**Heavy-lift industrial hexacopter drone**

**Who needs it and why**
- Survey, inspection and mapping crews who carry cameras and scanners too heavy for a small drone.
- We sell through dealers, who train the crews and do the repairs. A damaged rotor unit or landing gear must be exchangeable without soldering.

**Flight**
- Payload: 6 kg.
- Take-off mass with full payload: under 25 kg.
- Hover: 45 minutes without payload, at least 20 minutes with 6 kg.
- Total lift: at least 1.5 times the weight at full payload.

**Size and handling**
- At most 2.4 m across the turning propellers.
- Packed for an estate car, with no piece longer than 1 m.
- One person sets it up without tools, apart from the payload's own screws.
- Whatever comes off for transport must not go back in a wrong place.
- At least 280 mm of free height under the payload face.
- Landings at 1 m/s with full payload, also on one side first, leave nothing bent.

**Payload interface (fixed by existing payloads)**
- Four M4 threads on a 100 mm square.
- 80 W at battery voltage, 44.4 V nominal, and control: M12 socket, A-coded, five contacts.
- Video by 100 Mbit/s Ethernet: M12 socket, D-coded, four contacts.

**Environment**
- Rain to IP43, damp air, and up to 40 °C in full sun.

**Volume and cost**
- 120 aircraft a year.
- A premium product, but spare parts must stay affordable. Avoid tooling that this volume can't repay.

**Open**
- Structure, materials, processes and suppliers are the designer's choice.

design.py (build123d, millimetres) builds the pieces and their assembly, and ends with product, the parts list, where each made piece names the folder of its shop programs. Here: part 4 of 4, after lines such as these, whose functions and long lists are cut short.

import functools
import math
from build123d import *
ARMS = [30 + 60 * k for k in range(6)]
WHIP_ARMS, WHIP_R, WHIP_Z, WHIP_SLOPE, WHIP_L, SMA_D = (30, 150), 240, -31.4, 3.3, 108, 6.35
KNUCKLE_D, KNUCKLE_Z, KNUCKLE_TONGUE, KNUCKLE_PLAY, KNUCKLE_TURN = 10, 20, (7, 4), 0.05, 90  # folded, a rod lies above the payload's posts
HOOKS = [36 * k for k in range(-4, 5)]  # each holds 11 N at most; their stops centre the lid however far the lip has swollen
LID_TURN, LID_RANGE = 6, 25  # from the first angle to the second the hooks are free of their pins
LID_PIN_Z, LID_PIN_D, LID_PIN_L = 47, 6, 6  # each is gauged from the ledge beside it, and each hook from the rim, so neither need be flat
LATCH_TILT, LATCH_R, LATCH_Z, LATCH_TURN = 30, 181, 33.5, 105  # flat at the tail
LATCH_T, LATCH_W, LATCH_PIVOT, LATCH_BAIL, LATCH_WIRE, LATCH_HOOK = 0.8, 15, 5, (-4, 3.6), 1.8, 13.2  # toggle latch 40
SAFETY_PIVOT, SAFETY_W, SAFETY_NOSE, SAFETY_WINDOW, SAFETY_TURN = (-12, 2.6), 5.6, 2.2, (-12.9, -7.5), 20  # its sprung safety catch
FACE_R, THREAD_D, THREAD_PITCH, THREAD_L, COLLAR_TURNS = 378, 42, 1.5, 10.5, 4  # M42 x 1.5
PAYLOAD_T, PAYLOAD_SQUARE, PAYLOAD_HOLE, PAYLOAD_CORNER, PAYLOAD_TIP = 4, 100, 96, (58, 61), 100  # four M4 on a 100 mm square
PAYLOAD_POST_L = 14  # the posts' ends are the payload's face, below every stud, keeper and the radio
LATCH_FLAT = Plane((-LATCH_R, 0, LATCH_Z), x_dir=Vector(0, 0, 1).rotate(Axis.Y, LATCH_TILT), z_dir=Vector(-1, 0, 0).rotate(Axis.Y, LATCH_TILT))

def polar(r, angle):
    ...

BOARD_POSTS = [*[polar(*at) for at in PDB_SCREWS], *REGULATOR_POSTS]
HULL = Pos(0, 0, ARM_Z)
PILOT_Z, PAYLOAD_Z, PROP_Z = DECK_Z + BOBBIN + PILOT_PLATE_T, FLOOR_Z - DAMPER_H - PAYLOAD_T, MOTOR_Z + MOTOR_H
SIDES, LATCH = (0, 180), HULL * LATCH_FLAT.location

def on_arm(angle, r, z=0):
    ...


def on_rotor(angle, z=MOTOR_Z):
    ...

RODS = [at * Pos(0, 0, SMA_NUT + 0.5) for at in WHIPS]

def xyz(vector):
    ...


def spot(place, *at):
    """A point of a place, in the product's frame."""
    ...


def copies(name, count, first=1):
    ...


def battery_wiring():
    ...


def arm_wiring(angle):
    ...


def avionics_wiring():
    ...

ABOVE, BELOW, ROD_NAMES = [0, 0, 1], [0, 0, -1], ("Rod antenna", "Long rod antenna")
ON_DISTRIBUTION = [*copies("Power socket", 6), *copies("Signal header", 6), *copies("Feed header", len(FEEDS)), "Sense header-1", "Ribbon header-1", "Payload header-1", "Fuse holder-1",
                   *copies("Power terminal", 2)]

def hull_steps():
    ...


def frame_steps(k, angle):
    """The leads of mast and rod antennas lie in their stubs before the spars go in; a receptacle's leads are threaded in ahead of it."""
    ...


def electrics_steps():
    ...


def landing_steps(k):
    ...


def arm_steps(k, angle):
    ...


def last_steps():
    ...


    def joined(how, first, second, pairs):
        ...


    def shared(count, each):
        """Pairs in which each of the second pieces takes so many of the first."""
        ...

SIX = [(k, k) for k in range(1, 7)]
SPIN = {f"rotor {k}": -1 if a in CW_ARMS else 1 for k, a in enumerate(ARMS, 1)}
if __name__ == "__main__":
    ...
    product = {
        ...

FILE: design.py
        "joins": [
            # Floor plate, radio and saddles lie on the shell in non-setting butyl, which seals their holes and lets it slide
            ["Autopilot-1", "Autopilot plate-1", "glue"], ["Current sensor-1", "Floor plate-1", "glue"],  # foam tape that peels off
            ["Lid gasket-1", "Hull-1", "glue"], ["Mast liner-1", "Hull-1", "press"], ["Clamp top-1", "Hull-1", "clamp"], ["Clamp bottom-1", "Hull-1", "clamp"],
            *[[name, "Floor plate-1", "press"] for name in (*copies("Deck post", 6), *copies("Board post", len(BOARD_POSTS)), *copies("Socket post", 4), *copies("Root stud", 12))],  # clinched
            *joined("press", "Payload post", "Payload plate", shared(4, 4)),  # clinched
            # Toughened epoxy on freshly anodised laps; a drilled template stands in for the deck while it sets
            *joined("glue", "Root block", "Floor plate", shared(6, 6)), *joined("glue", "Spar", "Root block", SIX), *joined("glue", "Stub socket", "Spar", SIX),
            *joined("press", "Stub pin", "Hull", shared(12, 12)), *joined("press", "Limiter", "Motor cup", shared(24, 4)),
            *joined("glue", "Plug carrier", "Stub socket", SIX), *joined("glue", "Plug carrier", "Arm spigot", [(k + 6, k) for k in range(1, 7)]),
            *joined("press", "Key", "Arm spigot", SIX), *joined("glue", "Arm spigot", "Arm tube", SIX), *joined("glue", "Motor cup", "Arm tube", SIX), *joined("press", "Arm bung", "Arm tube", SIX),
            *joined("press", "Saddle insert", "Hull", shared(4, 4)), *joined("glue", "Lid hook", "Lid", shared(len(HOOKS), len(HOOKS))), ["Payload fuse-1", "Fuse holder-1", "snap"],
            *joined("glue", "Leg", "Skid tee", SIX[:4]), *joined("glue", "Skid tee", "Skid", [(1, 1), (2, 1), (3, 2), (4, 2)]), *joined("press", "Skid plug", "Skid", [(1, 1), (2, 1), (3, 2), (4, 2)]),
            *joined("snap", "Detent pin", "Leg yoke", [(1, 1), (2, 2), (3, 2), (4, 1)]), *joined("linked", "Pin ring", "Detent pin", SIX[:4]),
            *joined("glue", "Battery pad", "Battery tray", SIX[:2]), *joined("glue", "Stop pad", "Battery tray", [(1, 1), (2, 1), (3, 2), (4, 2)]),
            *joined("press", "Battery plug", "Battery socket", SIX[:2]), *joined("press", "Power plug", "Power socket", SIX),  # held by their sprung contacts and pulled by hand
            *[[name, "Distribution board-1", "solder"] for name in ON_DISTRIBUTION],
            *[[name, "Regulator 12 V-1", "solder"] for name in ("Input header-1", *copies("Output header 12 V", 2))],
            *joined("solder", "Input header", "Regulator 5 V", [(2, 1), (3, 2)]), *joined("solder", "Output header 5 V", "Regulator 5 V", SIX[:2]),
        ],
        "joints": [
            *[{"name": f"rotor {k}", "type": "hinge", "on": "frame", "moves": f"rotor {k}", "at": xyz(on_rotor(a).position), "axis": ABOVE} for k, a in enumerate(ARMS, 1)],
            *[{"name": f"collar {k}", "type": "screw", "on": "frame", "moves": f"collar {k}", "at": xyz(on_arm(a, FACE_R).position), "axis": xyz(polar(1, a)), "pitch": THREAD_PITCH,
               "range": [0, 360 * COLLAR_TURNS], "comes_out": True, "holds_by": [f"Collar seal-{k}", f"Arm tube-{k}"]} for k, a in enumerate(ARMS, 1)],
            {"name": "latch", "type": "hinge", "on": "frame", "moves": "latch lever", "at": xyz(spot(LATCH, 0, 0, LATCH_PIVOT)), "axis": xyz(LATCH_FLAT.y_dir), "range": [0, LATCH_TURN],
             "after": {"safety catch": SAFETY_TURN}, "holds_by": ["Latch bail-1", "Latch catch-1"]},
            {"name": "safety catch", "type": "hinge", "on": "frame", "moves": "safety catch", "at": xyz(spot(LATCH, SAFETY_PIVOT[0], 0, SAFETY_PIVOT[1])), "axis": xyz(LATCH_FLAT.y_dir),
             "range": [0, SAFETY_TURN], "holds_by": ["Latch safety catch-1", "Latch base-1"]},
            {"name": "bail", "type": "hinge", "on": "latch lever", "moves": "latch bail", "at": xyz(spot(LATCH, LATCH_BAIL[0], 0, LATCH_BAIL[1])), "axis": xyz(-LATCH_FLAT.y_dir), "range": [0, 115]},
            # Unlatched, the lid turns until its hooks have left their pins, and lifts off
            {"name": "lid", "type": "hinge", "on": "frame", "moves": "lid", "at": xyz(spot(HULL, 0, 0, LID_PIN_Z)), "axis": ABOVE, "range": [0, LID_RANGE],
             "after": {"safety catch": SAFETY_TURN, "latch": LATCH_TURN - 5}, "holds_by": ["Latch bail-1", "Latch catch-1"]},
            *[{"name": f"antenna {k}", "type": "hinge", "on": "frame", "moves": f"antenna {k}", "at": xyz(spot(at, 0, 0, KNUCKLE_Z)), "axis": xyz(polar(1, a - 90)), "range": [0, KNUCKLE_TURN],
               "holds_by": [f"{rod}-1", f"{rod} foot-1"]} for k, (rod, at, a) in enumerate(zip(ROD_NAMES, RODS, WHIP_ARMS), 1)],
        ],
        "stops": [{"joint": "latch", "at": LATCH_TURN, "between": ["Latch bail-1", "Catch rivet-1"]}, {"joint": "lid", "at": 0, "between": ["Lid hook-1", "Lid pin-1"]}],
        "followers": [{"joint": "bail", "between": ["Latch bail-1", "Latch catch-1", "Lid-1"], "toward": -1}],
        # A rotor lifts 38 N, its share with the full payload, at 2,660 rpm with 1.2 N m and 13 A; and 59 N at 3,300 rpm with 1.9 N m and 20 A, for which its motor takes 35 V.
        "drives": [{"joint": f"rotor {k}", "by": [f"Motor stator-{k}", f"Motor magnet ring-{k}"], "rated": 1.5, "peak": 2.4, "speed": 21000} for k in range(1, 7)],
        "tools": [{"on": "Payload plate-1", "at": xyz(spot(HULL, 0, 0, PAYLOAD_Z + PAYLOAD_T - PAYLOAD_POST_L)), "payload_kg": 6}],
        "balances": True,
        # Rails:
        #   44.4 V, 54 A in hover with the full payload, held by the autopilot to 120 A, and after 10 s to 85 A: two fused packs in series, XT90 plugs, 8 AWG leads through the current sensor to the distribution board.
        #   44.4 V, 19 A peak to each arm: XT60 plug, 14 AWG pair, arm connector, 40 A speed controller; three 16 AWG phases from there to the motor.
        #   44.4 V, 2 A (80 W at the landing level, 39.6 V) to the payload socket: a T4A fuse in a holder under the deck's window, a 5 A Micro-Fit plug and two 20 AWG wires.
        #   12 V, 2 A: fused feed (XA plugs) and a regulator that serves only the radio, by a two-core lead, and the nose lamps, by two wires (ZE plugs).
        #   5 V, 2 A, twice: fused feeds (XA plugs) and two regulators; a two-core lead from each (CLIK-Mate plug) to one of the autopilot's inputs.
        # Video: a four-core Ethernet lead runs from the D-coded socket straight to the radio.
        # Signals, all at the autopilot, which also feeds them with 5 V:
        #   six drive signals by the 10-way lead, the distribution board and a two-core lead in each arm (GH plugs); the motors have no encoder and no brake;
        #   the voltage of both packs and of the lower one, each divided by 16 on the distribution board, by the 10-way lead: either pack at 3.5 V a cell starts the return, at 3.3 V the landing;
        #   the lower pack's tap is one wire from the series link (PH plug), behind a 1k fusible resistor in the link's sleeve;
        #   mast receiver, second receiver, current sensor, radio, payload socket (three cores) and payload button by one multi-core lead each, the status lamp by two wires;
        #   the safety button's lead, which blocks all six drive signals. Two coaxial leads run from the radio to the rod antennas.
        # Leads end at their parts' faces without their small plugs, and the ties that bundle them under the deck are left off
        "cables": [*battery_wiring(), *[cable for a in ARMS for cable in arm_wiring(a)], *avionics_wiring()],
        "order": [*hull_steps(), *[step for k, a in enumerate(ARMS, 1) for step in frame_steps(k, a)], *electrics_steps(), *landing_steps(1), *landing_steps(2),
                  *[step for k, a in enumerate(ARMS, 1) for step in arm_steps(k, a)], *last_steps()],
        "show": [
            {"light": True, "seconds": 0.5},
            {"move": {name: 360 * way for name, way in SPIN.items()}, "seconds": 1.5, "steady": True},
            {"move": {name: 2880 * way for name, way in SPIN.items()}, "seconds": 4, "steady": True},
        ],
        "carries": [{"on": ["Payload plate-1"], "newtons": 60}],
        "spec": {
            "grams": 16800,  # without the leads, about 400 g
            "volts": 44.4, "watts": 1500, "run_hours": 0.8, "ip": 43,  # hover at 16.8 kg; 1,560 W and 46 minutes with the leads' mass, 2,400 W and 30 minutes at 23.5 kg
            "mates": [["Payload plate-1", "VESA 100"]],  # four M4 on a 100 mm square
            "loads": [{"on": "Motor web-1", "newtons": 59, "way": ABOVE}],  # full thrust
        },
    }
